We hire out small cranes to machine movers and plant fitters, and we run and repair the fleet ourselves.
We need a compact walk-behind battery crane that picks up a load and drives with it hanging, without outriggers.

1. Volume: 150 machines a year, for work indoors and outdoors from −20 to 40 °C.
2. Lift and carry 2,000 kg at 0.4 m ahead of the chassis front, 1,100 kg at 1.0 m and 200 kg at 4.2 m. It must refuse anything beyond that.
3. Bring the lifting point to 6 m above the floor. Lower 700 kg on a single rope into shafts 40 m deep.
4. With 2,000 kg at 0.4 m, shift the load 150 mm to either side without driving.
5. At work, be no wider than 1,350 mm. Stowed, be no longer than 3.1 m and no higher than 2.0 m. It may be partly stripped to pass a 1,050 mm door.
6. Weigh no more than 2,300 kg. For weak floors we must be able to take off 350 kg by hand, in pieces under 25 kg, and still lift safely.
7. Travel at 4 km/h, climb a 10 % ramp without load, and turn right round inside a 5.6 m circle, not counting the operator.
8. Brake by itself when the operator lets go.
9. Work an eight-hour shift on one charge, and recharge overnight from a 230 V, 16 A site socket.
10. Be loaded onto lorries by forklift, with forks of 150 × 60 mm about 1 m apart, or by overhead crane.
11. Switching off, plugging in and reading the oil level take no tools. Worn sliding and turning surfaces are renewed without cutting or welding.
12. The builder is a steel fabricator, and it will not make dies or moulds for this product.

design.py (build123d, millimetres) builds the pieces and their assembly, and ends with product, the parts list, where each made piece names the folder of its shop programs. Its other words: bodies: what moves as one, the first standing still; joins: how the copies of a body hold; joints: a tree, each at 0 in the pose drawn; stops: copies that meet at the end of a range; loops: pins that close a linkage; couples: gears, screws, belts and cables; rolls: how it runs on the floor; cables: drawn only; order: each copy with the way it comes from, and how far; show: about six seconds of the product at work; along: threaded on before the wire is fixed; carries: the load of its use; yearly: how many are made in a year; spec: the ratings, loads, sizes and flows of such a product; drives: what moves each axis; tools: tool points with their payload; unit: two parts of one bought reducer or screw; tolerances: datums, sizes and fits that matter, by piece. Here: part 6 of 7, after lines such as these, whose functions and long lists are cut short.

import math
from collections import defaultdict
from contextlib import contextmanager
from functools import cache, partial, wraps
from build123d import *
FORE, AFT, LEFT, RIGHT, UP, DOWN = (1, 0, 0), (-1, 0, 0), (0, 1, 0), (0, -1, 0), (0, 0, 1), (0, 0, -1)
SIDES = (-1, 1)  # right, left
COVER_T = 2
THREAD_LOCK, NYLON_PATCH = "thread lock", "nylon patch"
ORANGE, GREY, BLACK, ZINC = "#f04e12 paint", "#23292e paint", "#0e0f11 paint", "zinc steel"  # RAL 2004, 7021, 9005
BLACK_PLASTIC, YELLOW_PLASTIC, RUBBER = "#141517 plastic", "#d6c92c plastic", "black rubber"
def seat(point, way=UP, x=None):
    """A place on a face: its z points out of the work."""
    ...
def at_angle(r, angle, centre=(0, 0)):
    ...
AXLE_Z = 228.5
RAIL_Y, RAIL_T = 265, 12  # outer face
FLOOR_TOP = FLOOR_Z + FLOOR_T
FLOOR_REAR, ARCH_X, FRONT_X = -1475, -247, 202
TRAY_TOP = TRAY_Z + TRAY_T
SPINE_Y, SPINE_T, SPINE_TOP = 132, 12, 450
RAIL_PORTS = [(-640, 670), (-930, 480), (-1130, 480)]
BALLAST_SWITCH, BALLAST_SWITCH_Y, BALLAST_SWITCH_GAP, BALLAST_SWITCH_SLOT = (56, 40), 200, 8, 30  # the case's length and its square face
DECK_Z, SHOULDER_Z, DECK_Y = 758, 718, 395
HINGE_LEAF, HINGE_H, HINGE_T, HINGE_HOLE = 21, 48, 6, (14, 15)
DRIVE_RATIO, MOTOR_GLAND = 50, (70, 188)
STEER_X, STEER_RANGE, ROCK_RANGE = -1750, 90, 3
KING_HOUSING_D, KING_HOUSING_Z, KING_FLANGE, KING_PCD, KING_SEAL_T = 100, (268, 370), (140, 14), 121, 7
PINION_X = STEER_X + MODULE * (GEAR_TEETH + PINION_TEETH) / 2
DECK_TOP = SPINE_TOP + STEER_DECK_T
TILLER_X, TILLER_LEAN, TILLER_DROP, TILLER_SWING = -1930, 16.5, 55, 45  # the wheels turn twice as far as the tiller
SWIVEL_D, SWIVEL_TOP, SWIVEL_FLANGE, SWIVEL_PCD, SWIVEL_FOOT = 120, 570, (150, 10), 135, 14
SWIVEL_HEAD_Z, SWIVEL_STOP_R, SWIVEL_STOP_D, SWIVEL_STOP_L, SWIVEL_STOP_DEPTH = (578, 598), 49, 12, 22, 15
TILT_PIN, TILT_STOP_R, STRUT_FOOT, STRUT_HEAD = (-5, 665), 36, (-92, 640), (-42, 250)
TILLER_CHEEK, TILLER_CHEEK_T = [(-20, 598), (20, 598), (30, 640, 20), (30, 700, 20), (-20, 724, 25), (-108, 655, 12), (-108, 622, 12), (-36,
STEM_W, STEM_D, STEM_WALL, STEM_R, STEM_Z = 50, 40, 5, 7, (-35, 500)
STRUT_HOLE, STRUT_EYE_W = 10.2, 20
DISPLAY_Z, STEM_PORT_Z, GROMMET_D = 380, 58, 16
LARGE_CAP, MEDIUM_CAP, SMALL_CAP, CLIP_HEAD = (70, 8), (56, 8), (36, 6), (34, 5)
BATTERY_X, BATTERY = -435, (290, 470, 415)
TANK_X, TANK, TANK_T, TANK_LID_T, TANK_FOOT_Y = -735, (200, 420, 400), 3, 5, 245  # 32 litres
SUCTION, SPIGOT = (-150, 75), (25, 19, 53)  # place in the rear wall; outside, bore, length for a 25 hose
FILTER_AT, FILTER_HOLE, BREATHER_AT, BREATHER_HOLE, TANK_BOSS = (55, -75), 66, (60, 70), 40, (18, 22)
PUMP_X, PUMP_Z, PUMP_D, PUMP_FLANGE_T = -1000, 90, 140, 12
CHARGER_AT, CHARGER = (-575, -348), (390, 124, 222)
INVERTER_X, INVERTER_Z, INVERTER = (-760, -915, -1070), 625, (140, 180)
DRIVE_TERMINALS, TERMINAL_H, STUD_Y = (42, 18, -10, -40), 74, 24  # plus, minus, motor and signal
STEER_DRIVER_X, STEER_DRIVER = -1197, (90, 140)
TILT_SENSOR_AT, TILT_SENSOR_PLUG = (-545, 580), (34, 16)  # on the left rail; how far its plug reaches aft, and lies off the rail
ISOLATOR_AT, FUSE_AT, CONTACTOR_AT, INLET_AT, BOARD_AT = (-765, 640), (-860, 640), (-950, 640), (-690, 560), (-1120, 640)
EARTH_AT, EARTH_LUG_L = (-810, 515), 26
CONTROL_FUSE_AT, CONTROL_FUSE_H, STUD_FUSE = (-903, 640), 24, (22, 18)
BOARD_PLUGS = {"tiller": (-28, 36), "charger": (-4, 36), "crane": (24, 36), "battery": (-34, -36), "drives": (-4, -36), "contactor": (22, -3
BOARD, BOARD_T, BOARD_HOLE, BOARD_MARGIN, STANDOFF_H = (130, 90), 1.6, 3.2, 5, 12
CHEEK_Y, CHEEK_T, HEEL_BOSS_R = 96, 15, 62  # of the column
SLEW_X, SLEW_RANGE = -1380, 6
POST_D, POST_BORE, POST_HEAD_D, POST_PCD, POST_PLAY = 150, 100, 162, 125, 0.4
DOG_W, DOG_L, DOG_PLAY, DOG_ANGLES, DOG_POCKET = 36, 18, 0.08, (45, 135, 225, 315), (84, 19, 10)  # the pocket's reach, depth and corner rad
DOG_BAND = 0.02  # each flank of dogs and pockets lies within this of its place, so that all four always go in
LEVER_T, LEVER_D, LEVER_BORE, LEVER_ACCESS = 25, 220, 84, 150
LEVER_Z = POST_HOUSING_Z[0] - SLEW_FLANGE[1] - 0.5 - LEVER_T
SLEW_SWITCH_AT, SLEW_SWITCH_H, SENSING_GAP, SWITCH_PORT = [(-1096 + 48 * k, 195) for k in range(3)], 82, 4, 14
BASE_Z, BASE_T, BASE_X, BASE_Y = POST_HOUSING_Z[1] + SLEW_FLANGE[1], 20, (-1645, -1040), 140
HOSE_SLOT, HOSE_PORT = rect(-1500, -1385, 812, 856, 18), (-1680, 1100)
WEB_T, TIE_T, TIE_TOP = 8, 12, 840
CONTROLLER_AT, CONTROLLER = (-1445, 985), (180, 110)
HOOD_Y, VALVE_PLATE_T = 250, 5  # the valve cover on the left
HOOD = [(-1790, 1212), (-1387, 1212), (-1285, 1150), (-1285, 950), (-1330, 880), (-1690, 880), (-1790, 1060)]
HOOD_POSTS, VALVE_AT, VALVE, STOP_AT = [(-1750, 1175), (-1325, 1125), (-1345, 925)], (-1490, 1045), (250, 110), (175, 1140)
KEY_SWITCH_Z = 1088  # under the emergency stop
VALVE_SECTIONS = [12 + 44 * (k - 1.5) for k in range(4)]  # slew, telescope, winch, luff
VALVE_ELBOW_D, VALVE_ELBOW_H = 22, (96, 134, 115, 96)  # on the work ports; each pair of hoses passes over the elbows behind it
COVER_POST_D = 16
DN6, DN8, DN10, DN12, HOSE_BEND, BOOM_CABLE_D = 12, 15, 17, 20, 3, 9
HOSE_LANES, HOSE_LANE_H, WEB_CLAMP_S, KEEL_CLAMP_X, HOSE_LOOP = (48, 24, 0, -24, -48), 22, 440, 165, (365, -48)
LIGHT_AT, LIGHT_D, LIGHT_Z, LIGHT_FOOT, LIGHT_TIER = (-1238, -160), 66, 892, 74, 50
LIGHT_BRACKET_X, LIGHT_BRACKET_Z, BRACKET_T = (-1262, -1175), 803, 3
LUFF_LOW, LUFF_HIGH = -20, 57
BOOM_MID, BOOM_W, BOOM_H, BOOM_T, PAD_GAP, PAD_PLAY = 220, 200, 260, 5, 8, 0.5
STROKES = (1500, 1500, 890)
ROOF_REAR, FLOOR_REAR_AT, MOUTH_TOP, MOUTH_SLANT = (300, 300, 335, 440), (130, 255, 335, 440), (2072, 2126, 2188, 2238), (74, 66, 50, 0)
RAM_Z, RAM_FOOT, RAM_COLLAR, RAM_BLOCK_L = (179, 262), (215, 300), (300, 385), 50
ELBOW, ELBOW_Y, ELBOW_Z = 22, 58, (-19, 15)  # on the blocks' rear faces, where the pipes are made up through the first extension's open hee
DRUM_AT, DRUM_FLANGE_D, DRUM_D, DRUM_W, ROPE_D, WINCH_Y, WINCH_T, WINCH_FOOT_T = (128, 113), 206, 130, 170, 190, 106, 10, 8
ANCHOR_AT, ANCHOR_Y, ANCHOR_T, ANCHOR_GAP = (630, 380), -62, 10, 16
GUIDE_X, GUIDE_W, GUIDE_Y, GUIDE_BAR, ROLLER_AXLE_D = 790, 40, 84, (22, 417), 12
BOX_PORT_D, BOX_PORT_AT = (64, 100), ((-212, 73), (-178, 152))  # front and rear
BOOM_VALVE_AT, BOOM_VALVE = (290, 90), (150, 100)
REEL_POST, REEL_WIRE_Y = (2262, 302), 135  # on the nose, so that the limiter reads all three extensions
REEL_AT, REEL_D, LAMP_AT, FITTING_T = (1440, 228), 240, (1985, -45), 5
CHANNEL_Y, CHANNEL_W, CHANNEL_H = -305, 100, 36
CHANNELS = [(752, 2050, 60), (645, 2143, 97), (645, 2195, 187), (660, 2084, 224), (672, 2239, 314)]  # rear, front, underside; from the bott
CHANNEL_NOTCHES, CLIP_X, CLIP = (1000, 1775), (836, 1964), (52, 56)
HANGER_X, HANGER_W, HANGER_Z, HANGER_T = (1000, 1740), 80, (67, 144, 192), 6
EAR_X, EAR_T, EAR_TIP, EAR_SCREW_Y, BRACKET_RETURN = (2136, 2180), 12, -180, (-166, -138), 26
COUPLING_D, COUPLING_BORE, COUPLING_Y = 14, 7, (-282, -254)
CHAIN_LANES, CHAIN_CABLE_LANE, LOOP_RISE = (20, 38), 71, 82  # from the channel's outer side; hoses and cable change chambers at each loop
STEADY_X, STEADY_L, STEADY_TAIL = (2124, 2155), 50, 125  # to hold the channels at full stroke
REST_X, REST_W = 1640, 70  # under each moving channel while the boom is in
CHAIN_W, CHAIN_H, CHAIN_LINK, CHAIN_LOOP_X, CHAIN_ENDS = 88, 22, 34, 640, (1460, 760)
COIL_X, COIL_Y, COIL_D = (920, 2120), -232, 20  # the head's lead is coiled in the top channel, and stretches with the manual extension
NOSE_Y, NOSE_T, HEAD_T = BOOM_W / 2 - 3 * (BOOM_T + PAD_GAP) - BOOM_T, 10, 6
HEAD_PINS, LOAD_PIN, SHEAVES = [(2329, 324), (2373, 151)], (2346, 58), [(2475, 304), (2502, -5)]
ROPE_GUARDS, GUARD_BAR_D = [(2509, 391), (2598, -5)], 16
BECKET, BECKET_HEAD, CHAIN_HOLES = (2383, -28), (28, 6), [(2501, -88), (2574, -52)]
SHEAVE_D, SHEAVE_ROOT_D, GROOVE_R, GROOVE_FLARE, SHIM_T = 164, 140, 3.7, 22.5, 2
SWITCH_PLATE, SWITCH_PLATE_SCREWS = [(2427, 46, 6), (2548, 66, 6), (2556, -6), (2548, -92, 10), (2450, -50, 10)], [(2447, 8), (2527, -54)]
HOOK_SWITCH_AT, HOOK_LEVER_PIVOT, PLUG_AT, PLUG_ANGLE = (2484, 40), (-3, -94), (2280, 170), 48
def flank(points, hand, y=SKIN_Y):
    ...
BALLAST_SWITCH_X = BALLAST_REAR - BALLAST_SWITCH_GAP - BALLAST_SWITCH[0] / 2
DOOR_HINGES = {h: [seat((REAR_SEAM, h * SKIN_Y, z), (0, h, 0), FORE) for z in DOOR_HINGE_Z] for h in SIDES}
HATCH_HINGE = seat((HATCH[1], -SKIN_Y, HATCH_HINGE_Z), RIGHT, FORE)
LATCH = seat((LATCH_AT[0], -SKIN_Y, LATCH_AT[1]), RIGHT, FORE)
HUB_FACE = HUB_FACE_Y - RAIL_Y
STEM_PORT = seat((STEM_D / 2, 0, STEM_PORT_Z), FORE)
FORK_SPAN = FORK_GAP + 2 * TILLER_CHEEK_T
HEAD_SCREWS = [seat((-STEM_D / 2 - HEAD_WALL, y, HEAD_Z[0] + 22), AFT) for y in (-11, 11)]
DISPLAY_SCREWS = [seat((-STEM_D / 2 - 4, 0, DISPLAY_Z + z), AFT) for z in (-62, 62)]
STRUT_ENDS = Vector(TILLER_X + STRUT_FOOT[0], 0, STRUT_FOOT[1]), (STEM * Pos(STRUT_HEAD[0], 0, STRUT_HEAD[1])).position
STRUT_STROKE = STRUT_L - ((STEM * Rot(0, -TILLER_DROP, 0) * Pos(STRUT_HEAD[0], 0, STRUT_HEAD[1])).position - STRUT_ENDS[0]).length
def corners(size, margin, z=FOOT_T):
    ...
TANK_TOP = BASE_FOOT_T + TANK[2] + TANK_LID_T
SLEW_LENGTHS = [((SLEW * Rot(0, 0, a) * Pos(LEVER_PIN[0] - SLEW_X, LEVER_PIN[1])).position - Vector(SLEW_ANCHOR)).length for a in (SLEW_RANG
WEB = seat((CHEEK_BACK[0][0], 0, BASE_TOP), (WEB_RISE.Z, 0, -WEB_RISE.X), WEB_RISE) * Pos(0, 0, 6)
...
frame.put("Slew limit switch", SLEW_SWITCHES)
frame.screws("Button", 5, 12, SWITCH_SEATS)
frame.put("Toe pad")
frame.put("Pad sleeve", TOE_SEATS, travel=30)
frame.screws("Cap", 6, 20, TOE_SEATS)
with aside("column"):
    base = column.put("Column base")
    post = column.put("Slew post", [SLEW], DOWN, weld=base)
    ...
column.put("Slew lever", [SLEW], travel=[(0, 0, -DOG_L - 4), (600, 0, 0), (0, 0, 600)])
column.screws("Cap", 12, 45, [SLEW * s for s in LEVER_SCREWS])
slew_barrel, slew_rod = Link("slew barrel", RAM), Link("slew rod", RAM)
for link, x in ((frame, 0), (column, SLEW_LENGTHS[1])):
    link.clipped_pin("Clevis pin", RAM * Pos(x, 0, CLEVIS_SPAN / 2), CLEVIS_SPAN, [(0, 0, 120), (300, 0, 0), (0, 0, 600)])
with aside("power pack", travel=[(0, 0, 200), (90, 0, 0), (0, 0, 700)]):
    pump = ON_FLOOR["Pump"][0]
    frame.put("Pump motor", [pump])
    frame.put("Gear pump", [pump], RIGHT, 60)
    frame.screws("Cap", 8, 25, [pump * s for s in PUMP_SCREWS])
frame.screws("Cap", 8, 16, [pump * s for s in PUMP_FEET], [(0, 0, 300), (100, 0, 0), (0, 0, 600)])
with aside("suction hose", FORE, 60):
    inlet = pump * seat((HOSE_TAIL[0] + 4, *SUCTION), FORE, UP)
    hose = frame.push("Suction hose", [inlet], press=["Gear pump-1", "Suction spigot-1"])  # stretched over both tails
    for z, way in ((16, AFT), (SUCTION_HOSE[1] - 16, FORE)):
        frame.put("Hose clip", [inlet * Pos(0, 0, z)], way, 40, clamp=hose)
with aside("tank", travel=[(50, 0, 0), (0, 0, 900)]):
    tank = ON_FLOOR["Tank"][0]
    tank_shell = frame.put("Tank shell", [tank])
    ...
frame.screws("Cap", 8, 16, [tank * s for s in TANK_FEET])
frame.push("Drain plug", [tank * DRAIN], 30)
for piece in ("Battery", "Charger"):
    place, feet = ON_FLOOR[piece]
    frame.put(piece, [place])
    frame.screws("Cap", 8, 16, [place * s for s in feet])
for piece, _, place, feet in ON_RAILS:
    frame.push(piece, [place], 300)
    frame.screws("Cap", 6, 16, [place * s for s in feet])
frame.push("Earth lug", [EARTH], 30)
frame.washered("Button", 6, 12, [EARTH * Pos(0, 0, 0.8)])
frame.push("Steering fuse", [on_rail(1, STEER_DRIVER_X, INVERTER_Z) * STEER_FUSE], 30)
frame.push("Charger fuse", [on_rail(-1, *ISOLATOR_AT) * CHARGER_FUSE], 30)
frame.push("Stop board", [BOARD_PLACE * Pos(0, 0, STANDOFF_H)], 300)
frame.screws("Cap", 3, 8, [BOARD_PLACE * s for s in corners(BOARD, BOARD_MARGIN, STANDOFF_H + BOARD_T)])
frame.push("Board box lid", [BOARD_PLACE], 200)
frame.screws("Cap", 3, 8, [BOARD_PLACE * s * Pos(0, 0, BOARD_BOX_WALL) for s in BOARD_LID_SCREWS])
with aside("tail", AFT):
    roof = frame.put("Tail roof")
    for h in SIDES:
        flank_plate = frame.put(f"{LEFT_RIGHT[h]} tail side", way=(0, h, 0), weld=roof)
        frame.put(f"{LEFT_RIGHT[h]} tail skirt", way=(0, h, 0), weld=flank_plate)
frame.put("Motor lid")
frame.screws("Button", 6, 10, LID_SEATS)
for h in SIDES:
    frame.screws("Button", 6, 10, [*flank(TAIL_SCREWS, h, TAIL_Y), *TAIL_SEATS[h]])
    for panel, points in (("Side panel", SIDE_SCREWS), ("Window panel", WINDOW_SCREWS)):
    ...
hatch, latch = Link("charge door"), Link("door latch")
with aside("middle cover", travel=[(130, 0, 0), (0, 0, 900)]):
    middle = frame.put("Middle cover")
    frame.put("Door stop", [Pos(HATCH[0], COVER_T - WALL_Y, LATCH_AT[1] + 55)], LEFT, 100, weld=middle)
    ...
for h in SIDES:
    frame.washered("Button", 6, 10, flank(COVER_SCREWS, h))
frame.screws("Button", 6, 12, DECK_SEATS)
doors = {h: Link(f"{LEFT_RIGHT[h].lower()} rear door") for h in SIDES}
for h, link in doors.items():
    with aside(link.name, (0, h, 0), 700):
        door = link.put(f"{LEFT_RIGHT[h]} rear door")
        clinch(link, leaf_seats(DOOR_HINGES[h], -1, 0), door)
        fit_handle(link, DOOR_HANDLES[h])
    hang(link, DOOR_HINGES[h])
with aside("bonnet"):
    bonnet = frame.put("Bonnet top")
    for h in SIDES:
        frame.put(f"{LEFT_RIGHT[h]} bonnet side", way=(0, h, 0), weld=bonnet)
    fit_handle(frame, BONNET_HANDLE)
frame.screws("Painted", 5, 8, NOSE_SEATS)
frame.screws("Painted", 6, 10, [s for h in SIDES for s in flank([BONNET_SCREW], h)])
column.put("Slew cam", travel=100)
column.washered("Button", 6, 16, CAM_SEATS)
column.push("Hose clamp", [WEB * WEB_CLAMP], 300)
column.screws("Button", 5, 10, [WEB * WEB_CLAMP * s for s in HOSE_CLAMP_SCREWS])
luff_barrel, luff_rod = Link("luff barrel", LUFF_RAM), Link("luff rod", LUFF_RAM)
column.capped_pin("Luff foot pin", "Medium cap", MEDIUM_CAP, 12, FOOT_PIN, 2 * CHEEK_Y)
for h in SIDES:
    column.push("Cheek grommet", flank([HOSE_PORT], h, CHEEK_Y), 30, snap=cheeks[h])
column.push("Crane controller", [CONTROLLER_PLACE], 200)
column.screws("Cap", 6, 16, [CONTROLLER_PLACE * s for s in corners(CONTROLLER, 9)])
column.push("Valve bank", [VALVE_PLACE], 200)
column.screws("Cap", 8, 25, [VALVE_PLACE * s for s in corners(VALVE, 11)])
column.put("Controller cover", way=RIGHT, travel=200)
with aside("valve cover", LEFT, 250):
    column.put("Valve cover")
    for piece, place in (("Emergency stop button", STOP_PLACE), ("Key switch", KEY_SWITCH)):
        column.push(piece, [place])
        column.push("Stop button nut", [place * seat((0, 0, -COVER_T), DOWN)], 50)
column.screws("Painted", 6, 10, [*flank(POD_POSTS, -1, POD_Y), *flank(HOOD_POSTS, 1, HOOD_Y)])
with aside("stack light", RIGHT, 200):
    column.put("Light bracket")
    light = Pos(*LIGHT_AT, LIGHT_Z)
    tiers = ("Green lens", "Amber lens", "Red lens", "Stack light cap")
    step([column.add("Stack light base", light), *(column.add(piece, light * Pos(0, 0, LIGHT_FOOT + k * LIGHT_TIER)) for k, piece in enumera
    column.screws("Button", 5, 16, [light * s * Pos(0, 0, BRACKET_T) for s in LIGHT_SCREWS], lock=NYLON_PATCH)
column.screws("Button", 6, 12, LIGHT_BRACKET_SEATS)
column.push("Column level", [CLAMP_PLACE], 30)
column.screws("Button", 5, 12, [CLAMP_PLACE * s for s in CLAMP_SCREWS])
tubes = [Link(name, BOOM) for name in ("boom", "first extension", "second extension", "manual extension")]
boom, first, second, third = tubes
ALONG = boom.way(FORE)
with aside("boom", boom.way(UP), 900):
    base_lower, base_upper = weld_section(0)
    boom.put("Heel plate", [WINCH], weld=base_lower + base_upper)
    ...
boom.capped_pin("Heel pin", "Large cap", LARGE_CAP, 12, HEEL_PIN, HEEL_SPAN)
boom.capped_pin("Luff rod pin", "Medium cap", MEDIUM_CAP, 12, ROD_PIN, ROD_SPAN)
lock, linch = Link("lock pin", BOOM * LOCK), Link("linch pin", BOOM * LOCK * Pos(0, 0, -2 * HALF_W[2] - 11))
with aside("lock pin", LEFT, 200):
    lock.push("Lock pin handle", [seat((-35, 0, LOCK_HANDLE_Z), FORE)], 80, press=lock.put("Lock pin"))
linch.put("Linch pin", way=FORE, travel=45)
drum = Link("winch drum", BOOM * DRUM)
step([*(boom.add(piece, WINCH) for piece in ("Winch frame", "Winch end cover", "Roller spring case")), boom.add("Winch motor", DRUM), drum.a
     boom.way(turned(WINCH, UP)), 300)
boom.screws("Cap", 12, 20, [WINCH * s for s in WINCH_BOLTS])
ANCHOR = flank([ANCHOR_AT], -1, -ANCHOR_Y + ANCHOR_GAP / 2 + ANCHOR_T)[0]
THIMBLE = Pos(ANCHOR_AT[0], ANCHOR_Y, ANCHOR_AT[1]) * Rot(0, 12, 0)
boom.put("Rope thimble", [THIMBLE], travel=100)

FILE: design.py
boom.screws("Hex", 12, 55, [ANCHOR])
boom.push("Lock nut M12", [ANCHOR * seat((0, 0, -ANCHOR_GAP - 2 * ANCHOR_T), DOWN)], 25)
boom.put("Rope guide", [GUIDE], travel=100)
boom.screws("Button", 5, 8, [GUIDE * s for s in GUIDE_SCREWS])
roller = Link("rope roller", BOOM * flank([(GUIDE_X, GUIDE_BAR[1])], 1, 0)[0])
with aside("rope roller", boom.way(UP), 100):
    boom.put("Rope bar", flank([(GUIDE_X, GUIDE_BAR[1])], 1, 0))
    roller.put("Rope roller", travel=200)
boom.screws("Button", 6, 16, [s for h in SIDES for s in flank([(GUIDE_X, GUIDE_BAR[1])], h, GUIDE_Y)])
for piece, place, seats, *size in (("Boom valve", BOOM_VALVE_PLACE, corners(BOOM_VALVE, 9), "Cap", 6, 16), ("Length reel", REEL, REEL_SCREWS, "Button", 5, 10)):
    boom.push(piece, [place], 200)
    boom.screws(*size, [place * s for s in seats])
with aside("hose box", RIGHT, 200):
    hose_box = boom.put("Hose box")
    for size, place in zip(("Small", "Large"), BOX_PORTS):
        boom.push(f"{size} box grommet", [place], 15, snap=hose_box)
boom.washered("Button", 5, 8, BOX_SEATS)

# Hose channels: a fixed pair, a pair on the first extension and one on the second, welded and then galvanised.
CHANNEL_NAMES = ("Feed channel", "Fixed channel", "First channel", "Rider channel", "Second channel")


def lay_channels(link, *numbers):
    names = [name for k in numbers for name in link.put(CHANNEL_NAMES[k], [Pos(0, 0, CHANNELS[k][2])], travel=100)]
    if len(numbers) > 1:
        for y, way in ((CHANNEL_Y - COVER_T / 2, RIGHT), (CHANNEL_Y + CHANNEL_W + COVER_T / 2, LEFT)):
            link.put("Channel clip", [Pos(x, y, CHANNELS[numbers[1]][2]) for x in CLIP_X], way, 30, weld=names)
        steadies = [Pos(x, 0, CHANNELS[numbers[1] + 1][2]) for x in (REST_X, STEADY_X[numbers[0] // 2])]
        link.put("Steady bracket", steadies, LEFT, 150, weld=names[1:])
    if link is boom:
        for x in HANGER_X:
            hanger = link.put("Channel hanger", [Pos(x, 0, 0)], LEFT, 100, weld=names)
            link.put("Hanger gusset", [Pos(x, 0, 0)], DOWN, 100, weld=hanger)
    else:
        link.put("Channel bracket", [Pos(EAR_X[numbers[0] // 2 - 1], 0, CHANNELS[numbers[0]][2])], FORE, 100, weld=names[:1])
    for piece, steady in zip(("Channel rest", "Steady block"), steadies if len(numbers) > 1 else ()):
        with aside(f"{link.name} {piece.lower()}", link.way(UP), 60):
            pad = link.put(piece, [steady])
            link.put("Pad insert M5", [steady * s for s in STEADY_SCREWS], DOWN, 15, press=pad)
        link.screws("Button", 5, 12, [steady * s * Pos(0, 0, HANGER_T) for s in STEADY_SCREWS])


CHANNEL_SETS = ((boom, (0, 1)), (first, (2, 3)), (second, (4,)))
with aside("hose channels", RIGHT, 300):
    for link, numbers in CHANNEL_SETS:
        with aside(f"{link.name} channels", boom.way(UP), 200):
            lay_channels(link, *numbers)
    for place in (Pos(EAR_X[1], 0, CHANNELS[4][2]) * s for s in COUPLINGS):
        second.push("Quick coupling", [place])
        second.push("Coupling nut", [place * seat((0, 0, -BRACKET_T), DOWN)], 30)
    for chain, carriers in zip(CHAINS, (tubes[:2], tubes[1:3])):
        step([link.add(piece, chain) for link, piece in zip(carriers, ("Energy chain", "Energy chain end"))], -ALONG, 900)
        for link, seats in zip(carriers, CHAIN_SCREWS):
            link.screws("Button", 5, 8, [chain * s * Pos(0, 0, COVER_T) for s in seats])
boom.washered("Button", 6, 12, HANGER_SEATS)
for (link, numbers), x in zip(CHANNEL_SETS[1:], EAR_X):
    link.screws("Cap", 8, 12, [Pos(x, 0, CHANNELS[numbers[0]][2]) * s for s in EAR_SCREWS])
step([boom.add(piece, LAMP) for piece in ("Work lamp", "Work lamp lens")], LEFT, 400)
boom.screws("Button", 5, 10, [LAMP * s for s in LAMP_SCREWS])

# The sheave head is built on the bench and pinned to the nose.
third.capped_pin("Load pin", "Small cap", SMALL_CAP, 8, flank([LOAD_PIN], 1, NOSE_Y)[0], 2 * NOSE_Y)
SHEAVE_PLACES = [flank([at], 1, y)[0] for at, y in ((SHEAVES[0], 0), *((SHEAVES[1], h * (SHEAVE_W + SHIM_T) / 2) for h in SIDES))]
sheaves = [Link(name, BOOM * place) for name, place in zip(("upper sheave", "right lower sheave", "left lower sheave"), SHEAVE_PLACES)]
with aside("sheave head", ALONG, 300):
    third.put("Head cheek", [Pos(0, -(HEAD_GAP + HEAD_T) / 2, 0)])
    third.put("Rope guard bar", flank(ROPE_GUARDS, 1, 0), LEFT, 100)
    spacers = lambda h: [third.put(f"{size} sheave spacer", [seat((x, h * HEAD_GAP / 2, z), (0, -h, 0))], LEFT, 100) for size, (x, z) in zip(("Long", "Short"), SHEAVES)]
    spacers(-1)
    for k, (sheave, place) in enumerate(zip(sheaves, SHEAVE_PLACES)):
        if k == 2:
            third.push("Sheave shim", flank(SHEAVES[1:], 1, -SHIM_T / 2))
        with aside(sheave.name, LEFT, 200):
            centre, = sheave.put("Sheave")
            bearing("Bearing 6205", third, sheave, sheave.datum * Pos(0, 0, -SHEAVE_W / 2), DOWN, centre)
            third.push("Sheave shim", [place * Pos(0, 0, -SHIM_T / 2)])
            bearing("Bearing 6205", third, sheave, sheave.datum * Pos(0, 0, SHIM_T / 2), UP, centre)
    spacers(1)
    third.put("Head cheek", [Pos(0, (HEAD_GAP + HEAD_T) / 2, 0)], LEFT, 100)
    third.screws("Hex", 8, 20, [s for h in SIDES for s in flank(ROPE_GUARDS, h, HEAD_SPAN / 2)])
    for place in flank(SHEAVES, 1, HEAD_SPAN / 2):
        third.capped_pin("Head pin", "Small cap", SMALL_CAP, 8, place, HEAD_SPAN)
    third.put("Switch plate", [Pos(0, -HEAD_SPAN / 2, 0)], RIGHT, 60)
    third.large_washered(10, flank(SWITCH_PLATE_SCREWS, -1, HEAD_SPAN / 2 + BRACKET_T))
    third.push("Hook limit switch", [HOOK_SWITCH])
    third.screws("Button", 5, 12, [HOOK_SWITCH * s for s in HOOK_SWITCH_SCREWS])
third.push("Head pin", flank(HEAD_PINS, 1, HEAD_SPAN / 2), HEAD_SPAN + 20)
third.push("Plain cap", flank(HEAD_PINS, -1, HEAD_SPAN / 2), 20)
third.screws("Hex", 8, 20, flank(HEAD_PINS, -1, HEAD_SPAN / 2 + SMALL_CAP[1]))
BECKET_PLACE = BOOM * seat((BECKET[0], HEAD_SPAN / 2, BECKET[1]), LEFT, AFT)
becket, becket_linch = Link("becket pin", BECKET_PLACE), Link("becket linch pin", BECKET_PLACE * Pos(0, 0, -HEAD_SPAN - 11))
becket.put("Becket pin", travel=170)
becket_linch.put("Linch pin", way=FORE, travel=45)
third.push("Head plug", [PLUG], 60)
third.screws("Cap", 6, 16, [PLUG * s for s in PLUG_SCREWS])

# Tiller.
STRUT = Location(Plane(origin=STRUT_ENDS[0], x_dir=STRUT_ENDS[1] - STRUT_ENDS[0], z_dir=(STRUT_ENDS[1] - STRUT_ENDS[0]).cross(Vector(LEFT))))
strut, strut_rod = Link("gas spring", STRUT), Link("gas spring rod", STRUT)
with aside("tiller", stem.way(UP), 150):
    tube = stem.put("Tiller stem")
    stem.put("Strut lug", [Pos(STRUT_HEAD[0], h * (STRUT_EYE_W + TILLER_CHEEK_T) / 2, STRUT_HEAD[1]) for h in SIDES], AFT, 60, weld=tube)
    stem.put("Tiller cam", way=AFT, travel=60, weld=tube)
    stem.push("Stem grommet", [STEM_PORT], 15, snap=tube)
    buttons = [seat((14, h * (72 + 24 * k), 540 - 14 * k), FORE, (0, h, -0.6)) for h in SIDES for k in range(3)]
    step([stem.add("Tiller head"), stem.add("Belly stop button"), stem.add("Horn button"), *(stem.add(piece, HALF_TURN[h]) for piece in ("Tiller grip", "Butterfly") for h in SIDES),
          *(stem.add("Crane button", s) for s in buttons)], stem.way(UP), 100)
    stem.screws("Button", 5, 12, HEAD_SCREWS)
    stem.put("Display", way=AFT, travel=100)
    stem.screws("Button", 5, 10, DISPLAY_SCREWS, lock=NYLON_PATCH)
swivel.clipped_pin("Tiller pin", seat((TILT_PIN[0], FORK_SPAN / 2, TILT_PIN[1]), LEFT), FORK_SPAN)
stem.push("Tiller stop pin", [seat((0, -35, TILT_STOP_R), LEFT)], 90, press=tube)
step([strut.add("Gas spring tube"), strut_rod.add("Gas spring rod")], AFT, 150)
for link, at, span, length in ((swivel, STRUT_FOOT, FORK_SPAN, 80), (stem, STRUT_HEAD, STRUT_EYE_W + 2 * TILLER_CHEEK_T, 50)):
    link.screws("Cap", 10, length, flank([at], 1, span / 2))
    link.push("Lock nut M10", flank([at], -1, span / 2), 25)


def hinge(name, on, link, at, axis, span=None, **more):
    return {"name": name, "type": "hinge", "on": on.name, "moves": link.name, "at": at, "axis": axis, **({"range": span} if span else {}), **more}


def slide(name, on, link, axis, span, **more):
    return {"name": name, "type": "slide", "on": on.name, "moves": link.name, "at": link.at(0, 0, 0), "axis": axis, "range": span, **more}


def swing(start, end, pivot):
    """Degrees that a cylinder turns about its foot, in the side view."""
    return math.degrees(math.atan2(end.Z - pivot.Z, end.X - pivot.X) - math.atan2(start.Z - pivot.Z, start.X - pivot.X))


LUFF_RANGE = LUFF_HIGH - LUFF_LOW
JOINTS = [
    *(hinge(link.name, frame, link, link.at(0, 0, HUB_FACE), LEFT) for link in wheels.values()),
    *(hinge(link.name, frame, link, link.at(0, 0, -100), LEFT) for link in rotors.values()),
    hinge("steer", frame, kingpin, kingpin.at(0, 0, KING_HOUSING_Z[1]), UP, [-STEER_RANGE, STEER_RANGE]),
    hinge("steering pinion", frame, pinion, pinion.at(0, 0, 0), UP),

    hinge("axle rock", kingpin, axle, axle.at(0, 0, 0), FORE, [-ROCK_RANGE, ROCK_RANGE], holds_by="load"),
    *(hinge(link.name, axle, link, link.at(0, 0, 0), LEFT) for link in rear_wheels.values()),
    hinge("tiller swing", frame, swivel, swivel.at(0, 0, SWIVEL_TOP), UP, [-TILLER_SWING, TILLER_SWING], holds_by=["Friction washer-1", "Swivel housing-1"]),
    # The hand pulls the tiller down and the gas spring lifts it back against its stop; it holds no angle between
    hinge("tiller drop", swivel, stem, stem.at(0, 0, 0), RIGHT, [0, TILLER_DROP], holds_by=["Gas spring tube-1", "Gas spring rod-1"]),
    hinge("gas spring", swivel, strut, STRUT_ENDS[0], RIGHT),
    slide("gas spring rod", strut, strut_rod, strut.way(AFT), [0, STRUT_STROKE], holds_by=["Gas spring tube-1", "Gas spring rod-1"]),
    hinge("slew", frame, column, (SLEW_X, 0, BASE_Z), UP, [-SLEW_RANGE, SLEW_RANGE]),
    hinge("slew barrel", frame, slew_barrel, slew_barrel.at(0, 0, 0), UP),
    slide("slew rod", slew_barrel, slew_rod, slew_barrel.way(FORE), [length - SLEW_LENGTHS[1] for length in SLEW_LENGTHS[::2]]),
    hinge("luff", column, boom, boom.at(0, 0, 0), RIGHT, [0, LUFF_RANGE]),
    hinge("luff barrel", column, luff_barrel, luff_barrel.at(0, 0, 0), RIGHT),
    slide("luff rod", luff_barrel, luff_rod, luff_barrel.way(FORE), [0, LUFF_STROKE]),
    slide("telescope 1", boom, first, ALONG, [0, STROKES[0]], after={"luff": -LUFF_LOW}, at=boom.at(MOUTH_TOP[0], 0, BOOM_MID)),
    slide("telescope 2", first, second, ALONG, [0, STROKES[1]], after={"luff": -LUFF_LOW, "telescope 1": STROKES[0]}, at=boom.at(MOUTH_TOP[1], 0, BOOM_MID)),
    slide("linch pin", second, linch, linch.way(FORE), [0, 45], loose=True),
    slide("lock pin", second, lock, LEFT, [0, 200], loose=True, after={"linch pin": 45}),
    slide("becket linch pin", third, becket_linch, becket_linch.way(FORE), [0, 45], loose=True),
    slide("becket pin", third, becket, LEFT, [0, 170], loose=True, after={"becket linch pin": 45}),
    slide("manual extension", second, third, ALONG, [0, STROKES[2]], after={"luff": -LUFF_LOW}, at=boom.at(MOUTH_TOP[2], 0, BOOM_MID), holds_by=["Lock pin-1", "Third lower shell-1"]),
    hinge("winch", boom, drum, drum.at(0, 0, 0), LEFT),
    hinge("rope roller", boom, roller, roller.at(0, 0, 0), LEFT),
    *(hinge(link.name, third, link, link.at(0, 0, 0), LEFT) for link in sheaves),
    hinge("door latch", hatch, latch, LATCH.position, RIGHT, [0, 90], holds_by=["Latch housing-1", "Latch knob-1"]),
    hinge("charge door", frame, hatch, (HATCH_HINGE * Pos(0, 0, HINGE_T)).position, UP, [0, 90], after={"door latch": 90}, holds_by="hand"),
    # Shut, each rear door is held by its magnet; open, it is left to the hand
    *(hinge(link.name, frame, link, (DOOR_HINGES[h][0] * Pos(0, 0, HINGE_T)).position, (0, 0, -h), [0, 90], holds_by="hand") for h, link in doors.items()),
]


FREE = Link("free")


def cable(d, finish, *way, r=None):
    """A cable or hose along straight runs with round bends. A link in the way names the body, and the datum, of the points after it.
    Bends after FREE belong to no body: there it takes its own curve."""
    points = []
    for item in way:
        if isinstance(item, Link):
            link = item
        else:
            points.append((link.name, link.at(*item)))
    runs = [b - a for (_, a), (_, b) in zip(points, points[1:])]
    reach = [0, *((r or 3.3 * d) * math.tan(math.radians(u.get_angle(v)) / 2) for u, v in zip(runs, runs[1:])), 0]
    room = [1, *(min(1, run.length / (a + b or 1)) for run, a, b in zip(runs, reach, reach[1:])), 1]
    through = []
    for k, (body, point) in enumerate(points):
        for run, h in [(runs[n], h) for n, h in ((k - 1, -1), (k, 1)) if 0 <= n < len(runs)]:
            at = point + run.normalized() * h * reach[k] * min(room[k:k + 2])
            if through and (at - through[-1][1]).length < 1:
                through.pop()
            through.append([body, at, run.normalized()])
    return {"d": d, "finish": finish, "through": [point for point in through if point[0] != FREE.name]}


def oil_line(d, *way):
    return cable(d, RUBBER, *way, r=HOSE_BEND * d)


def on_winch(*point):
    return tuple((WINCH * Pos(*point)).position)


def heel_loop(y):
    """Up the column's web through its clamp, forward in a slack loop, and back through the clamp under the boom."""
    on_web = lambda s, off=0: tuple((WEB * Pos(WEB_CLAMP_S + s, -y, WEB_T + HOSE_LANE_H + off)).position)
    return on_web(-40), on_web(65), on_web(65, 85), boom, (HOSE_LOOP[0], y, HOSE_LOOP[1]), (HOSE_LOOP[0], y, KEEL_LANE_Z)


def luff_loop(x, y, z, rise):
    """From a cheek's grommet to the luff cylinder's valve block. As the barrel rises, the slack hangs down behind it."""
    return FREE, (x, y, z), luff_barrel.at(170, y, rise), luff_barrel, (255, y, rise)


def valve_port(spool, h):
    return VALVE_AT[0] - VALVE_SECTIONS[spool] - h * 10, CHEEK_Y + VALVE_PLATE_T + VALVE_ELBOW_H[spool], VALVE_AT[1] + h * 22


def board_plug(name, x=0):
    """The mouth of a terminal block on the stop board."""
    u, v = BOARD_PLUGS[name]
    return BOARD_AT[0] + u + x, BOARD_Y, BOARD_AT[1] + v + math.copysign(5, v)


def past(point, x=None, y=None, z=None):
    """The point with some of its coordinates changed."""
    return tuple(old if new is None else new for old, new in zip(point, (x, y, z)))


#   24 V power, 400 A: battery plus > isolator > main fuse > line contactor > plus studs of the three inverters, 70 mm2, and through a 60 A fuse to the
#     steering driver; minus studs > battery minus. Travel and crane lock each other out, and the inverters hold the battery's current to 280 A.
#   24 V control, 5 A: main fuse > 10 A control fuse beside it > stop board > tiller head and display, crane controller, key inputs of the drives.
#   230 V, 16 A: inlet > charger; its 100 A go through a 125 A fuse to the isolator's battery stud, so the open isolator parts both charger and battery
#     from the machine, and it charges switched off. The inlet's earth has a screw of its own on a bare spot of the right rail.
#   Drive-away interlock: 24 V from the stop board > the charger's contact, which mains opens > the inlet's contact, which a plug opens > stop board >
#     travel inputs of both traction inverters. Plugged in, or with that lead broken, the wheels stay braked; the crane may still work. The lead's CAN pair
#     lets the battery's BMS set the charging current.
#   Stop chain: key switch > emergency stop > two relays on the stop board > contactor coil and the drives' enable. The brakes then fall in.
#   Tiller switch > the drives' signal line > interlock inputs of both traction inverters: with the tiller upright or right down they brake.
#   Belly switch > tiller cable > their reversing inputs: the machine backs away from the operator, and then stops.
#   Traction inverters (250 A) > motor (3 x 25 mm2), brake and encoder of one wheel each. Pump inverter (350 A) > pump motor, its encoder, the three slew switches.
#   Two ballast switches > inputs of the pump inverter > CAN > crane controller. Unless both are on, the limiter keeps to the chart without ballast.
#   Tilt sensor > the drives' signal line > CAN > crane controller.
#   Steering driver (50 A) > steering motor, its encoder, and the angle sensors of kingpin and tiller.
#   Crane controller > valve coils, stack light, luff pressure sensors; boom valve > length reel, winch encoder, lamp, hook limit switch. One CAN bus joins all.
#   Oil, 170 bar: tank > pump > valve bank > return filter; its sections feed slew (DN6, 4.5 L/min), luff (DN8, 10 L/min), telescope (DN10),
#     and the winch (DN10) or the tool couplings (DN8, 12 L/min). The pump's line is DN10 and the return DN12.
RED_LEAD, EARTH_LEAD, RED_HOSE, BLUE_HOSE, MOTOR_LEAD = "#a3121c plastic", "#8fb321 plastic", "#c81f36 plastic", "#1f3f94 plastic", "#d9641c plastic"
TIP_Y, LUG_Y, BOARD_Y = RAIL_Y + TERMINAL_H, RAIL_Y + TERMINAL_H - 7, -RAIL_Y - STANDOFF_H - BOARD_T - 4
PLUS_Z, MINUS_Z, MOTOR_Z, SIGNAL_Z = (INVERTER_Z + at for at in DRIVE_TERMINALS)
HIGH_STUD, LOW_STUD = FUSE_AT[1] + STUD_Y, FUSE_AT[1] - STUD_Y
DRIVE_X = (*INVERTER_X, STEER_DRIVER_X)
POLE_X, POLE_Z, SHAFT_X, SLOT_Z = BATTERY_X - 100, FLOOR_TOP + BATTERY[2] + 12, ARCH_X - 21, 834
(FRONT_PORT, _), (MIDDLE_PORT, PORT_Z), (REAR_PORT, _) = RAIL_PORTS
OIL_Z = FLOOR_TOP + SUCTION[1]
KEEL_LANE_Z, FUSE_TIP_Y = KEEL[0] - HOSE_LANE_H, -RAIL_Y - CONTROL_FUSE_H - 6
CONTROLLER_PLUG = (CONTROLLER_AT[0] - 62, -CHEEK_Y - 50, CONTROLLER_AT[1])
(SELECTOR_REAR, SELECTOR_FRONT), BOX_PORT_Z = (BOOM_VALVE_AT[0] + h * 57 for h in SIDES), BOX_PORT_AT[1][1]
CABLES = [
    # Power
    cable(16, RED_LEAD, frame, (POLE_X - 13, -150, POLE_Z), (FRONT_PORT, -150, HIGH_STUD - 6), (FRONT_PORT, -LUG_Y, HIGH_STUD), (ISOLATOR_AT[0] + 7, -LUG_Y, HIGH_STUD)),
    cable(16, RED_LEAD, frame, (ISOLATOR_AT[0] - 7, -LUG_Y, LOW_STUD), (FUSE_AT[0] + 7, -LUG_Y, LOW_STUD)),
    cable(16, RED_LEAD, frame, (FUSE_AT[0] - 7, -LUG_Y, HIGH_STUD), (CONTACTOR_AT[0] + 7, -LUG_Y, HIGH_STUD)),
    cable(16, RED_LEAD, frame, (CONTACTOR_AT[0], -LUG_Y, LOW_STUD - 7), (CONTACTOR_AT[0], -LUG_Y, PORT_Z + 14), (CONTACTOR_AT[0], 385, PORT_Z + 14), (-975, 385, 738), (DRIVE_X[2], LUG_Y, 738), (DRIVE_X[2], LUG_Y, PLUS_Z + 7)),
    cable(16, RUBBER, frame, (POLE_X - 13, 150, POLE_Z), (FRONT_PORT, 150, 660), (FRONT_PORT, LUG_Y, 654), (DRIVE_X[0] + 7, LUG_Y, MINUS_Z)),
    *(cable(16, RED_LEAD, frame, (a - 7, LUG_Y, PLUS_Z), (b + 7, LUG_Y, PLUS_Z)) for a, b in zip(INVERTER_X, INVERTER_X[1:])),
    cable(16, RED_LEAD, frame, (DRIVE_X[2] - 7, LUG_Y, PLUS_Z), (DRIVE_X[3] + STUD_FUSE[0] / 2, TIP_Y + STUD_FUSE[1] / 2, PLUS_Z)),
    *(cable(d, RUBBER, frame, (a - half, LUG_Y, z), (b + half, LUG_Y, z)) for a, b in zip(DRIVE_X, DRIVE_X[1:]) for d, half, z in ((16, 7, MINUS_Z), (7, 26, SIGNAL_Z))),
    # Charger
    cable(10, RUBBER, frame, (INLET_AT[0], -300, INLET_AT[1] - 34), (INLET_AT[0], -300, FLOOR_TOP + CHARGER[2])),
    cable(4, EARTH_LEAD, frame, (INLET_AT[0] - 20, -290, INLET_AT[1] - 34), (INLET_AT[0] - 20, -290, 500), (-745, -RAIL_Y - 2.3, EARTH_AT[1]), (EARTH_AT[0] + EARTH_LUG_L, -RAIL_Y - 2.3, EARTH_AT[1])),
    cable(16, RED_LEAD, frame, (-600, -390, FLOOR_TOP + CHARGER[2]), (-600, -390, HIGH_STUD), (-700, -TIP_Y - STUD_FUSE[1] / 2 - 2, HIGH_STUD), (ISOLATOR_AT[0] + STUD_FUSE[0] / 2, -TIP_Y - STUD_FUSE[1] / 2 - 2, HIGH_STUD)),
    cable(5, RUBBER, frame, (INLET_AT[0] + 20, -300, INLET_AT[1] - 34), (INLET_AT[0] + 20, -300, FLOOR_TOP + CHARGER[2])),
    cable(7, RUBBER, frame, (-520, -305, FLOOR_TOP + CHARGER[2]), (-520, -305, 720), (-1000, -318, 720), (-1090, -316, 714), past(p := board_plug("charger"), z=715), p),
    cable(16, RUBBER, frame, (-560, -350, FLOOR_TOP + CHARGER[2]), (-560, -350, 690), (FRONT_PORT + 8, -310, 688), (FRONT_PORT + 8, -205, 688), (POLE_X + 58, -195, 688), (POLE_X + 58, -60, POLE_Z), (POLE_X + 70, 150, POLE_Z), (POLE_X + 13, 150, POLE_Z)),
    # Stop board
    cable(4, RED_LEAD, frame, (CONTACTOR_AT[0], -LUG_Y, HIGH_STUD + 7), (CONTACTOR_AT[0], -LUG_Y, 700), (CONTROL_FUSE_AT[0], FUSE_TIP_Y, 700), (CONTROL_FUSE_AT[0], FUSE_TIP_Y, HIGH_STUD + 4)),
    cable(4, RED_LEAD, frame, p := board_plug("supply", 2.5), past(p, z=565), (CONTROL_FUSE_AT[0], FUSE_TIP_Y, 565), (CONTROL_FUSE_AT[0], FUSE_TIP_Y, LOW_STUD - 4)),
    cable(4, RUBBER, frame, p := board_plug("supply", -2.5), past(p, z=550), (REAR_PORT + 22, BOARD_Y, PORT_Z + 16), (REAR_PORT + 22, 365, PORT_Z + 16), (-1150, 365, MINUS_Z), (DRIVE_X[3], 365, MINUS_Z), (DRIVE_X[3], TIP_Y, MINUS_Z)),
    cable(6, RUBBER, frame, p := board_plug("contactor"), past(p, z=556), (-1005, -305, 556), (-1005, -300, CONTACTOR_AT[1]), (CONTACTOR_AT[0] - 29, -300, CONTACTOR_AT[1])),
    cable(7, RUBBER, frame, p := board_plug("drives"), past(p, z=PORT_Z + 22), past(p, y=375, z=PORT_Z + 22), (DRIVE_X[2] - 16, 375, SIGNAL_Z), (DRIVE_X[2] - 16, TIP_Y, SIGNAL_Z)),
    cable(7, RUBBER, frame, p := board_plug("battery"), past(p, z=PORT_Z + 8), past(p, y=-230, z=PORT_Z + 8), (-870, -230, 560), (-870, -230, 722), (POLE_X, -230, 722), (POLE_X, 0, 722), (POLE_X, 0, POLE_Z + 6)),
    cable(8, RUBBER, frame, p := board_plug("tiller"), past(p, z=724), (-1230, -345, 718), (-1480, -330, 640), (-1620, -150, 620), (-1690, -70, 545), (-1780, -40, 530), (-1845, 0, 570), (-1745, 0, 670), (-1775, 0, 745),
          stem, (80, 0, STEM_PORT_Z), (-8, 0, STEM_PORT_Z), (-8, 0, STEM_Z[1])),
    cable(6, RUBBER, stem, (-STEM_D / 2, 0, DISPLAY_Z), (8, 0, DISPLAY_Z), (8, 0, STEM_Z[1])),
    cable(11, RUBBER, frame, p := board_plug("crane"), past(p, z=734), past(p, y=-366, z=734), (REAR_PORT + 8, -366, PORT_Z - 16), (REAR_PORT + 8, -185, PORT_Z - 16), (REAR_PORT + 8, -185, 345),
          (-1230, -40, 345), (SLEW_X - 8, -22, 345), column, (SLEW_X - 8, -22, SLOT_Z), (-1425, -122, SLOT_Z), (-1378, -118, 880), (-1385, -118, CONTROLLER_AT[1] - 53)),
    # Traction, pump and steering
    *(cable(d, finish, frame, (x + dx, TIP_Y, z), (x + dx, y + 22 * k, z), (SHAFT_X, y + 22 * k, z - 45 + 24 * k), (SHAFT_X, h * lane, z - 45 + 24 * k), (SHAFT_X, h * lane, AXLE_Z), (-end, h * lane, AXLE_Z))
      for k, (x, h) in enumerate(zip(DRIVE_X, (1, -1)))
      for d, finish, dx, y, z, lane, end in ((19, MOTOR_LEAD, 0, 402, MOTOR_Z, RAIL_Y - MOTOR_GLAND[1], MOTOR_GLAND[0] + 11), (6, RUBBER, 14, 360, SIGNAL_Z, 55, 56), (6, RUBBER, -14, 368, SIGNAL_Z - 4, 33, 30))),
    cable(21, MOTOR_LEAD, frame, (DRIVE_X[2], TIP_Y, MOTOR_Z), (DRIVE_X[2], 412, MOTOR_Z), (DRIVE_X[2], 412, PORT_Z - 14), (MIDDLE_PORT + 6, 400, PORT_Z - 14), (MIDDLE_PORT + 6, 170, PORT_Z - 14), (PUMP_X, 115, PORT_Z - 14), (PUMP_X, 115, FLOOR_TOP + PUMP_Z + 95)),
    cable(6, RUBBER, frame, (DRIVE_X[2] + 18, TIP_Y, SIGNAL_Z), (DRIVE_X[2] + 18, 362, SIGNAL_Z), (MIDDLE_PORT + 24, 350, PORT_Z + 10), (MIDDLE_PORT + 24, 206, PORT_Z + 10), (PUMP_X, 206, FLOOR_TOP + PUMP_Z + 48)),
    *(cable(5, RUBBER, frame, (*at, DECK_Z - COVER_T), (*at, 680), (MIDDLE_PORT + 7 * (k - 1), 200, PORT_Z + 29), (MIDDLE_PORT + 7 * (k - 1), 345, PORT_Z + 29), (DRIVE_X[2] + 7 * k - 6, 358, SIGNAL_Z - 5), (DRIVE_X[2] + 7 * k - 6, TIP_Y, SIGNAL_Z - 5))
      for k, at in enumerate(SLEW_SWITCH_AT)),
    cable(12, MOTOR_LEAD, frame, (DRIVE_X[3], TIP_Y, MOTOR_Z), (DRIVE_X[3], 382, MOTOR_Z), (-1480, 350, 640), (PINION_X, 150, 640), (PINION_X, 40, 640)),
    *(cable(6, RUBBER, frame, (DRIVE_X[3] + 12 * (k - 1.5), TIP_Y, SIGNAL_Z), (DRIVE_X[3] + 12 * (k - 1.5), 370, SIGNAL_Z), (-1236, 372 - 8 * k, 618), (-1480, 320 - 8 * k, 618), *way) for k, way in enumerate((
        [(PINION_X, 110, 680), (PINION_X, 30, 680)],
        [(-1620, 140, 610), (-1690, 90, 550), (STEER_X - 70, 50, 500), (STEER_X - 70, 0, DECK_TOP + 11), (STEER_X - 34, 0, DECK_TOP + 11)],
        [(-1620, 130, 610), (-1690, 100, 560), (TILLER_X + 70, 75, 540), (TILLER_X + 70, 75, 415), (TILLER_X + 66, 0, SPINE_TOP - 11), (TILLER_X + 34, 0, SPINE_TOP - 11)],
        [(-1620, 120, 610), (-1690, 80, 570), (-1790, 70, 540), (-1830, 10, 570), swivel, (80, 13, SWIVEL_HEAD_Z[1] + 5), (TILT_PIN[0] + 14, 13, SWIVEL_HEAD_Z[1] + 5)]))),
    # Tilt sensor
    cable(6, RUBBER, frame, (DRIVE_X[0] + 26, LUG_Y, SIGNAL_Z), (DRIVE_X[0] + 90, LUG_Y, SIGNAL_Z),
          *((TILT_SENSOR_AT[0] - TILT_SENSOR_PLUG[0] - back, RAIL_Y + TILT_SENSOR_PLUG[1], TILT_SENSOR_AT[1]) for back in (30, 0))),
    # Ballast switches
    *(cable(5, RUBBER, frame, p := (BALLAST_SWITCH_X - 14, h * BALLAST_SWITCH_Y, TRAY_TOP + 4 + BALLAST_SWITCH[1]), past(p, z=500), past(p, y=145 + 5 * h, z=510 + 10 * h), (-1680, 150 + 5 * h, 606), (-1620, 165 + 5 * h, 606),
            (-1480, 325 + 5 * h, 606), (-1236, 388 + 4 * h, 606), (-1130, 388 + 4 * h, 596), (DRIVE_X[2] + 4 * h, 362 + 4 * h, SIGNAL_Z + 5), (DRIVE_X[2] + 4 * h, TIP_Y, SIGNAL_Z + 5)) for h in SIDES),
    # Column
    cable(6, RUBBER, column, (*LIGHT_AT, LIGHT_Z), (*LIGHT_AT, 822), (-1300, -135, 822), (-1364, -106, 880), (-1398, -106, CONTROLLER_AT[1] - 53)),
    *(cable(d, RUBBER, column, past(CONTROLLER_PLUG, z=CONTROLLER_AT[1] + pin), (-1590, -138, CONTROLLER_AT[1] + pin), (HOSE_PORT[0] + dx, -130, HOSE_PORT[1] + dz), (HOSE_PORT[0] + dx, y, HOSE_PORT[1] + dz), *way) for d, pin, dx, dz, y, way in (
        (10, -7, 7, -28, 141, [(-1625, 141, VALVE_AT[1] - 76), (VALVE_AT[0] - VALVE_SECTIONS[3] - 19, 141, VALVE_AT[1] - 76)]),
        (6, -19, -7, -29, 135, [(-1708, STOP_AT[0], 1050), (-1728, STOP_AT[0], KEY_SWITCH_Z), (HOOD[0][0] + 42, STOP_AT[0], KEY_SWITCH_Z)]),
        (6, 18, 18, 8, -CHEEK_Y, luff_loop(HOSE_PORT[0] + 18, -30, HOSE_PORT[1] + 8, 95)),
        (BOOM_CABLE_D, 6, -10, 8, HOSE_LANES[4], [*heel_loop(HOSE_LANES[4]), (75, HOSE_LANES[4], KEEL_LANE_Z), (75, HOSE_LANES[4], BOX_PORT_Z - 4), (75, -138, BOX_PORT_Z - 4),
                                               (165, -138, BOX_PORT_Z - 4), (205, -132, 108), (SELECTOR_REAR, -132, 108)]))),
    cable(5, RUBBER, column, *((HOOD[0][0] + 32, STOP_AT[0], z) for z in (KEY_SWITCH_Z + 9.5, STOP_AT[1] - 9.5))),
    # Oil: pressure, return and slew
    oil_line(DN10, frame, (PUMP_X - 62, SUCTION[0], OIL_Z), (-1130, SUCTION[0], OIL_Z), (-1225, 21, 366), (SLEW_X + 16, 21, 366), column, (SLEW_X + 16, 21, SLOT_Z), (-1423, 135, SLOT_Z), (-1400, 135, VALVE_AT[1] - 47)),
    oil_line(DN12, frame, p := (TANK_X + FILTER_AT[0] - 56, FILTER_AT[1], FLOOR_TOP + TANK_TOP + 24), past(p, x=-850), (-1070, 40, 620), (-1070, 45, 340), (-1225, 21, 340), (SLEW_X - 10, 21, 340),
             column, (SLEW_X - 10, 21, SLOT_Z), (-1458, 168, SLOT_Z), (-1400, 168, 940), (-1400, 168, VALVE_AT[1] - 47)),

    *(oil_line(DN6, column, past(p := valve_port(0, h), z=p[2] - VALVE_ELBOW_D / 2), past(p, z=960), (-1505 - 8 * h, p[1], SLOT_Z + 2), (SLEW_X - 22 - 7 * h, -2 + 2 * h, SLOT_Z + 2),
               frame, (SLEW_X - 22 - 7 * h, -2 + 2 * h, 386), (-1330, -10 + 14 * h, 386), (-1215, 92 + 18 * h, 386), slew_barrel, (113 - 18 * h, -65, 46), (113 - 18 * h, -16, 46)) for h in SIDES),
]
# Oil: telescope, winch and luff, through the port in the column's left cheek.
for h in SIDES:
    ram_y, winch_y, box_y = HOSE_LANES[h < 0], HOSE_LANES[2 + (h < 0)], -169 - 11 * h
    for spool, d, y, way in (
            (1, DN10, ram_y, [*heel_loop(ram_y), (84, ram_y, KEEL_LANE_Z), (84, 12 * h, 167), (RAM_FOOT[0] - RAM_BLOCK_L / 2, 12 * h, 167)]),
            (2, DN10, winch_y, [*heel_loop(winch_y), (14 - 11 * h, winch_y, KEEL_LANE_Z), (14 - 11 * h, box_y, BOX_PORT_Z - 26), (160, box_y, BOX_PORT_Z - 26), (210, box_y + 10, 88), (SELECTOR_REAR, box_y + 10, 88)]),
            (3, DN8, CHEEK_Y, luff_loop(HOSE_PORT[0] + 19, h * 13 - 15, HOSE_PORT[1] + 9.5 * h, 75 + h * 5))):
        p, x, z = valve_port(spool, h), HOSE_PORT[0] + 19 * (spool - 2), HOSE_PORT[1] + 9.5 * h
        CABLES.append(oil_line(d, column, past(p, x=p[0] - VALVE_ELBOW_D / 2), past(p, x=p[0] - 30), (x, p[1], z), (x, y, z), *way))
    motor_y, across_x, across_z = 196 + h * 16, 74 - 11 * h, BOX_PORT_Z + 18
    CABLES += [
        oil_line(DN10, boom, (SELECTOR_REAR, box_y + 10, 126), (211, box_y + 10, 126), (160, box_y, across_z), (across_x, box_y, across_z), (across_x, motor_y, across_z), (321, motor_y, across_z),
                 on_winch(DRUM_AT[0], motor_y, DRUM_AT[1] - 84)),
        cable(15, ZINC, first, *((RAM_COLLAR[0] - (RAM_BLOCK_L + ELBOW) / 2, h * ELBOW_Y, z + dz - way * ELBOW / 2) for z, dz, way in zip(RAM_Z, ELBOW_Z, SIDES))),
    ]
# The tool hoses and the head's cable run through the five channels and both energy chains. At the front of each pair of channels they swing out in a loop.
LANE_Z, CHAIN_TURN = [z + COVER_T + CHAIN_H / 2 for _, _, z in CHANNELS], CHAIN_LOOP_X - CHAIN_R
PLUG_ENDS = [(x, -NOSE_Y - 55, z) for x, z in (at_angle(u, PLUG_ANGLE, at_angle(42, PLUG_ANGLE - 90, PLUG_AT)) for u in (40, -30, -150, -195))]
for k, (d, finish, out, back, rise, nose, way) in enumerate((
        *((DN8, finish, CHANNEL_Y + a, CHANNEL_Y + CHANNEL_W - b, LOOP_RISE, 2196,
           [(2100, CHANNEL_Y + a, LANE_Z[4]), (2180, y, LANE_Z[4] + 5), (EAR_X[1] + BRACKET_NOSE - 18, y, CHANNELS[4][2] + CHANNEL_H / 2)])
          for finish, a, b, y in zip((RED_HOSE, BLUE_HOSE), CHAIN_LANES, CHAIN_LANES[::-1], COUPLING_Y)),
        (BOOM_CABLE_D, RUBBER, CHANNEL_Y + CHAIN_CABLE_LANE, CHANNEL_Y + CHANNEL_W - CHAIN_CABLE_LANE, 52, 2173, [(COIL_X[0], COIL_Y, LANE_Z[4])]))):
    low, high, port_y = LANE_Z[1] - rise, LANE_Z[2] + rise, BOX_PORT_AT[0][0] - 15 + 17 * k
    CABLES.append(cable(d, finish, boom, (SELECTOR_FRONT, -170 + 20 * k, LANE_Z[0]), (420, -170 + 20 * k, LANE_Z[0]), (520, port_y, LANE_Z[0]), (620, port_y, LANE_Z[0]), (720, out, LANE_Z[0]),
                           (2070, out, LANE_Z[0]), (2115, out, low), (nose, out, low), (nose, back, LANE_Z[1]), (CHAIN_TURN, back, LANE_Z[1]), (CHAIN_TURN, back, LANE_Z[2]),
                           first, (nose - 10, back, LANE_Z[2]), (nose - 10, out, high), (2105, out, high), (2060, out, LANE_Z[3]), (CHAIN_TURN, out, LANE_Z[3]), (CHAIN_TURN, out, LANE_Z[4]),
                           second, *way, r=CHAIN_R))
CABLES += [
    cable(COIL_D, RUBBER, second, *((x, COIL_Y, LANE_Z[4]) for x in COIL_X)),
    cable(BOOM_CABLE_D, RUBBER, second, (COIL_X[1], COIL_Y, LANE_Z[4]), (2150, COIL_Y, LANE_Z[4] + 5), (2245, -225, 370), (2335, -190, 335), third, (2390, -145, 240), *PLUG_ENDS[:2], r=CHAIN_R),
    cable(7, RUBBER, third, *PLUG_ENDS[2:], (2250, -96, -48), (2394, -86, 43), (2460, -82, 90), (2504, -80, 84), (2504, -80, HOOK_SWITCH_AT[1] + 14), r=45),
    cable(6, RUBBER, boom, (SELECTOR_FRONT, -135, 50), (450, -135, 50), (540, -106, 96), (1860, -106, 96), (1920, -75, 40), (LAMP_AT[0] - 12, LAMP_AT[1], 60)),
    cable(6, RUBBER, boom, (SELECTOR_REAR, -128, 134), (200, -128, 134), (165, -146, 181), (104, -146, 181), (104, -120, 188), (104, 125, 188), (1200, 108, REEL_AT[1]), (REEL_AT[0] - REEL_D / 2, 125, REEL_AT[1])),
    cable(6, RUBBER, boom, (SELECTOR_REAR, -138, 134), (205, -138, 134), (175, -162, 190), (105, -162, 190), (95, -135, 230), on_winch(58, -118, 40)),
    cable(4, RUBBER, boom, (REEL_AT[0] + 94, REEL_WIRE_Y, REEL_POST[1]), third, (REEL_POST[0] - COVER_POST_D / 2, REEL_WIRE_Y, REEL_POST[1])),
    cable(7, "stainless steel", boom, on_winch(DRUM_AT[0] + 84, ANCHOR_Y, DRUM_AT[1] + 49), (THIMBLE * Pos(-92, 0, 0)).position),
]


def dog_flanks(width):
    """The tolerances of the slew post's dogs, or of the lever's pockets for them."""
    points = [(Rot(0, 0, angle) * Pos(POST_PCD / 2, h * width / 2, LEVER_Z + LEVER_T - DOG_L / 2)).position for angle in DOG_ANGLES for h in SIDES]
    return {"features": [{"at": list(p), "place": DOG_BAND} for p in points]}


def copies(piece, name):
    return [place * piece for place in PLACES[name]]


if __name__ == "__main__":
    assembly = Compound(children=[
        *copies(make_floor(), "Floor"),  # Floor
        *copies(make_fork_pocket(), "Fork pocket"),  # Fork pocket
        *copies(make_pocket_gusset(), "Pocket gusset"),  # Pocket gusset
        *copies(make_bulkhead(), "Bulkhead"),  # Bulkhead
        *copies(make_right_rail(), "Right rail"),  # Right rail
        *copies(make_left_rail(), "Left rail"),  # Left rail
        *copies(make_front_plate(), "Front plate"),  # Front plate
        *copies(make_rear_tray(), "Rear tray"),  # Rear tray
        *copies(make_spine(), "Spine"),  # Spine
        *copies(make_gear_guard(), "Gear guard"),  # Gear guard
        *copies(make_post_housing(), "Post housing"),  # Post housing
        *copies(make_post_collar(), "Post collar"),  # Post collar
        *copies(make_tower_plate(), "Tower plate"),  # Tower plate
        *copies(make_deck_packer(), "Deck packer"),  # Deck packer
        *copies(make_slew_lug(), "Slew lug"),  # Slew lug
        *copies(make_tail_strip(), "Tail strip"),  # Tail strip
        *copies(make_arch_plate(), "Arch plate"),  # Arch plate
        *copies(make_side_wall(), "Side wall"),  # Side wall
        *copies(make_ring_plate(), "Ring plate"),  # Ring plate
        *copies(make_mudguard(), "Mudguard"),  # Mudguard
        *copies(make_nose_wall(), "Nose wall"),  # Nose wall
        *copies(make_clinch_nut_m5(), "Clinch nut M5"),  # Clinch nut M5
        *copies(make_lashing_ring(), "Lashing ring"),  # Lashing ring
        *copies(make_front_ring_gusset(), "Front ring gusset"),  # Front ring gusset
        *copies(make_rear_ring_gusset(), "Rear ring gusset"),  # Rear ring gusset
        *copies(make_rail_grommet(), "Rail grommet"),  # Rail grommet
        *copies(make_ballast_plate(), "Ballast plate"),  # Ballast plate
        *copies(make_ballast_tie_rod(), "Ballast tie rod"),  # Ballast tie rod
        *copies(make_ballast_switch(), "Ballast switch"),  # Ballast switch
        *copies(make_nut_m16(), "Nut M16"),  # Nut M16
        *copies(make_reducer_case(), "Reducer case"),  # Reducer case
        *copies(make_traction_motor(), "Traction motor"),  # Traction motor
        *copies(make_traction_brake(), "Traction brake"),  # Traction brake
        *copies(make_traction_encoder(), "Traction encoder"),  # Traction encoder
        *copies(make_reducer_hub(), "Reducer hub"),  # Reducer hub
        *copies(make_hub_cap(), "Hub cap"),  # Hub cap
        *copies(make_traction_rotor(), "Traction rotor"),  # Traction rotor
        *copies(make_cap_screw_m12x25_thread_lock(), "Cap screw M12x25 thread lock"),  # Cap screw M12x25 thread lock
        *copies(make_rim_ring(), "Rim ring"),  # Rim ring
        *copies(make_inner_wheel_disc(), "Inner wheel disc"),  # Inner wheel disc
        *copies(make_tyre_band(), "Tyre band"),  # Tyre band
        *copies(make_front_tyre(), "Front tyre"),  # Front tyre
        *copies(make_hex_screw_m12x30_thread_lock(), "Hex screw M12x30 thread lock"),  # Hex screw M12x30 thread lock
        *copies(make_outer_wheel_disc(), "Outer wheel disc"),  # Outer wheel disc
        *copies(make_washer_m12(), "Washer M12"),  # Washer M12
        *copies(make_kingpin_housing(), "Kingpin housing"),  # Kingpin housing
        *copies(make_cap_screw_m10x25_thread_lock(), "Cap screw M10x25 thread lock"),  # Cap screw M10x25 thread lock
        *copies(make_bearing_32010_inner_ring(), "Bearing 32010 inner ring"),  # Bearing 32010 inner ring
        *copies(make_bearing_32010_outer_ring(), "Bearing 32010 outer ring"),  # Bearing 32010 outer ring
        *copies(make_kingpin_seal(), "Kingpin seal"),  # Kingpin seal
        *copies(make_kingpin(), "Kingpin"),  # Kingpin
        *copies(make_kingpin_cheek(), "Kingpin cheek"),  # Kingpin cheek
        *copies(make_kingpin_key(), "Kingpin key"),  # Kingpin key
        *copies(make_steering_gear(), "Steering gear"),  # Steering gear
        *copies(make_kingpin_shim(), "Kingpin shim"),  # Kingpin shim
        *copies(make_kingpin_magnet_carrier(), "Kingpin magnet carrier"),  # Kingpin magnet carrier
        *copies(make_sensor_magnet(), "Sensor magnet"),  # Sensor magnet
        *copies(make_countersunk_screw_m6x20_thread_lock(), "Countersunk screw M6x20 thread lock"),  # Countersunk screw M6x20 thread lock
        *copies(make_rear_axle(), "Rear axle"),  # Rear axle
        *copies(make_grease_nipple(), "Grease nipple"),  # Grease nipple
        *copies(make_rear_wheel_centre(), "Rear wheel centre"),  # Rear wheel centre
        *copies(make_rear_tyre(), "Rear tyre"),  # Rear tyre
        *copies(make_bearing_6207_inner_ring(), "Bearing 6207 inner ring"),  # Bearing 6207 inner ring
        *copies(make_bearing_6207_outer_ring(), "Bearing 6207 outer ring"),  # Bearing 6207 outer ring
        *copies(make_wheel_spacer(), "Wheel spacer"),  # Wheel spacer
        *copies(make_axle_cap(), "Axle cap"),  # Axle cap
        *copies(make_countersunk_screw_m12x30_thread_lock(), "Countersunk screw M12x30 thread lock"),  # Countersunk screw M12x30 thread lock
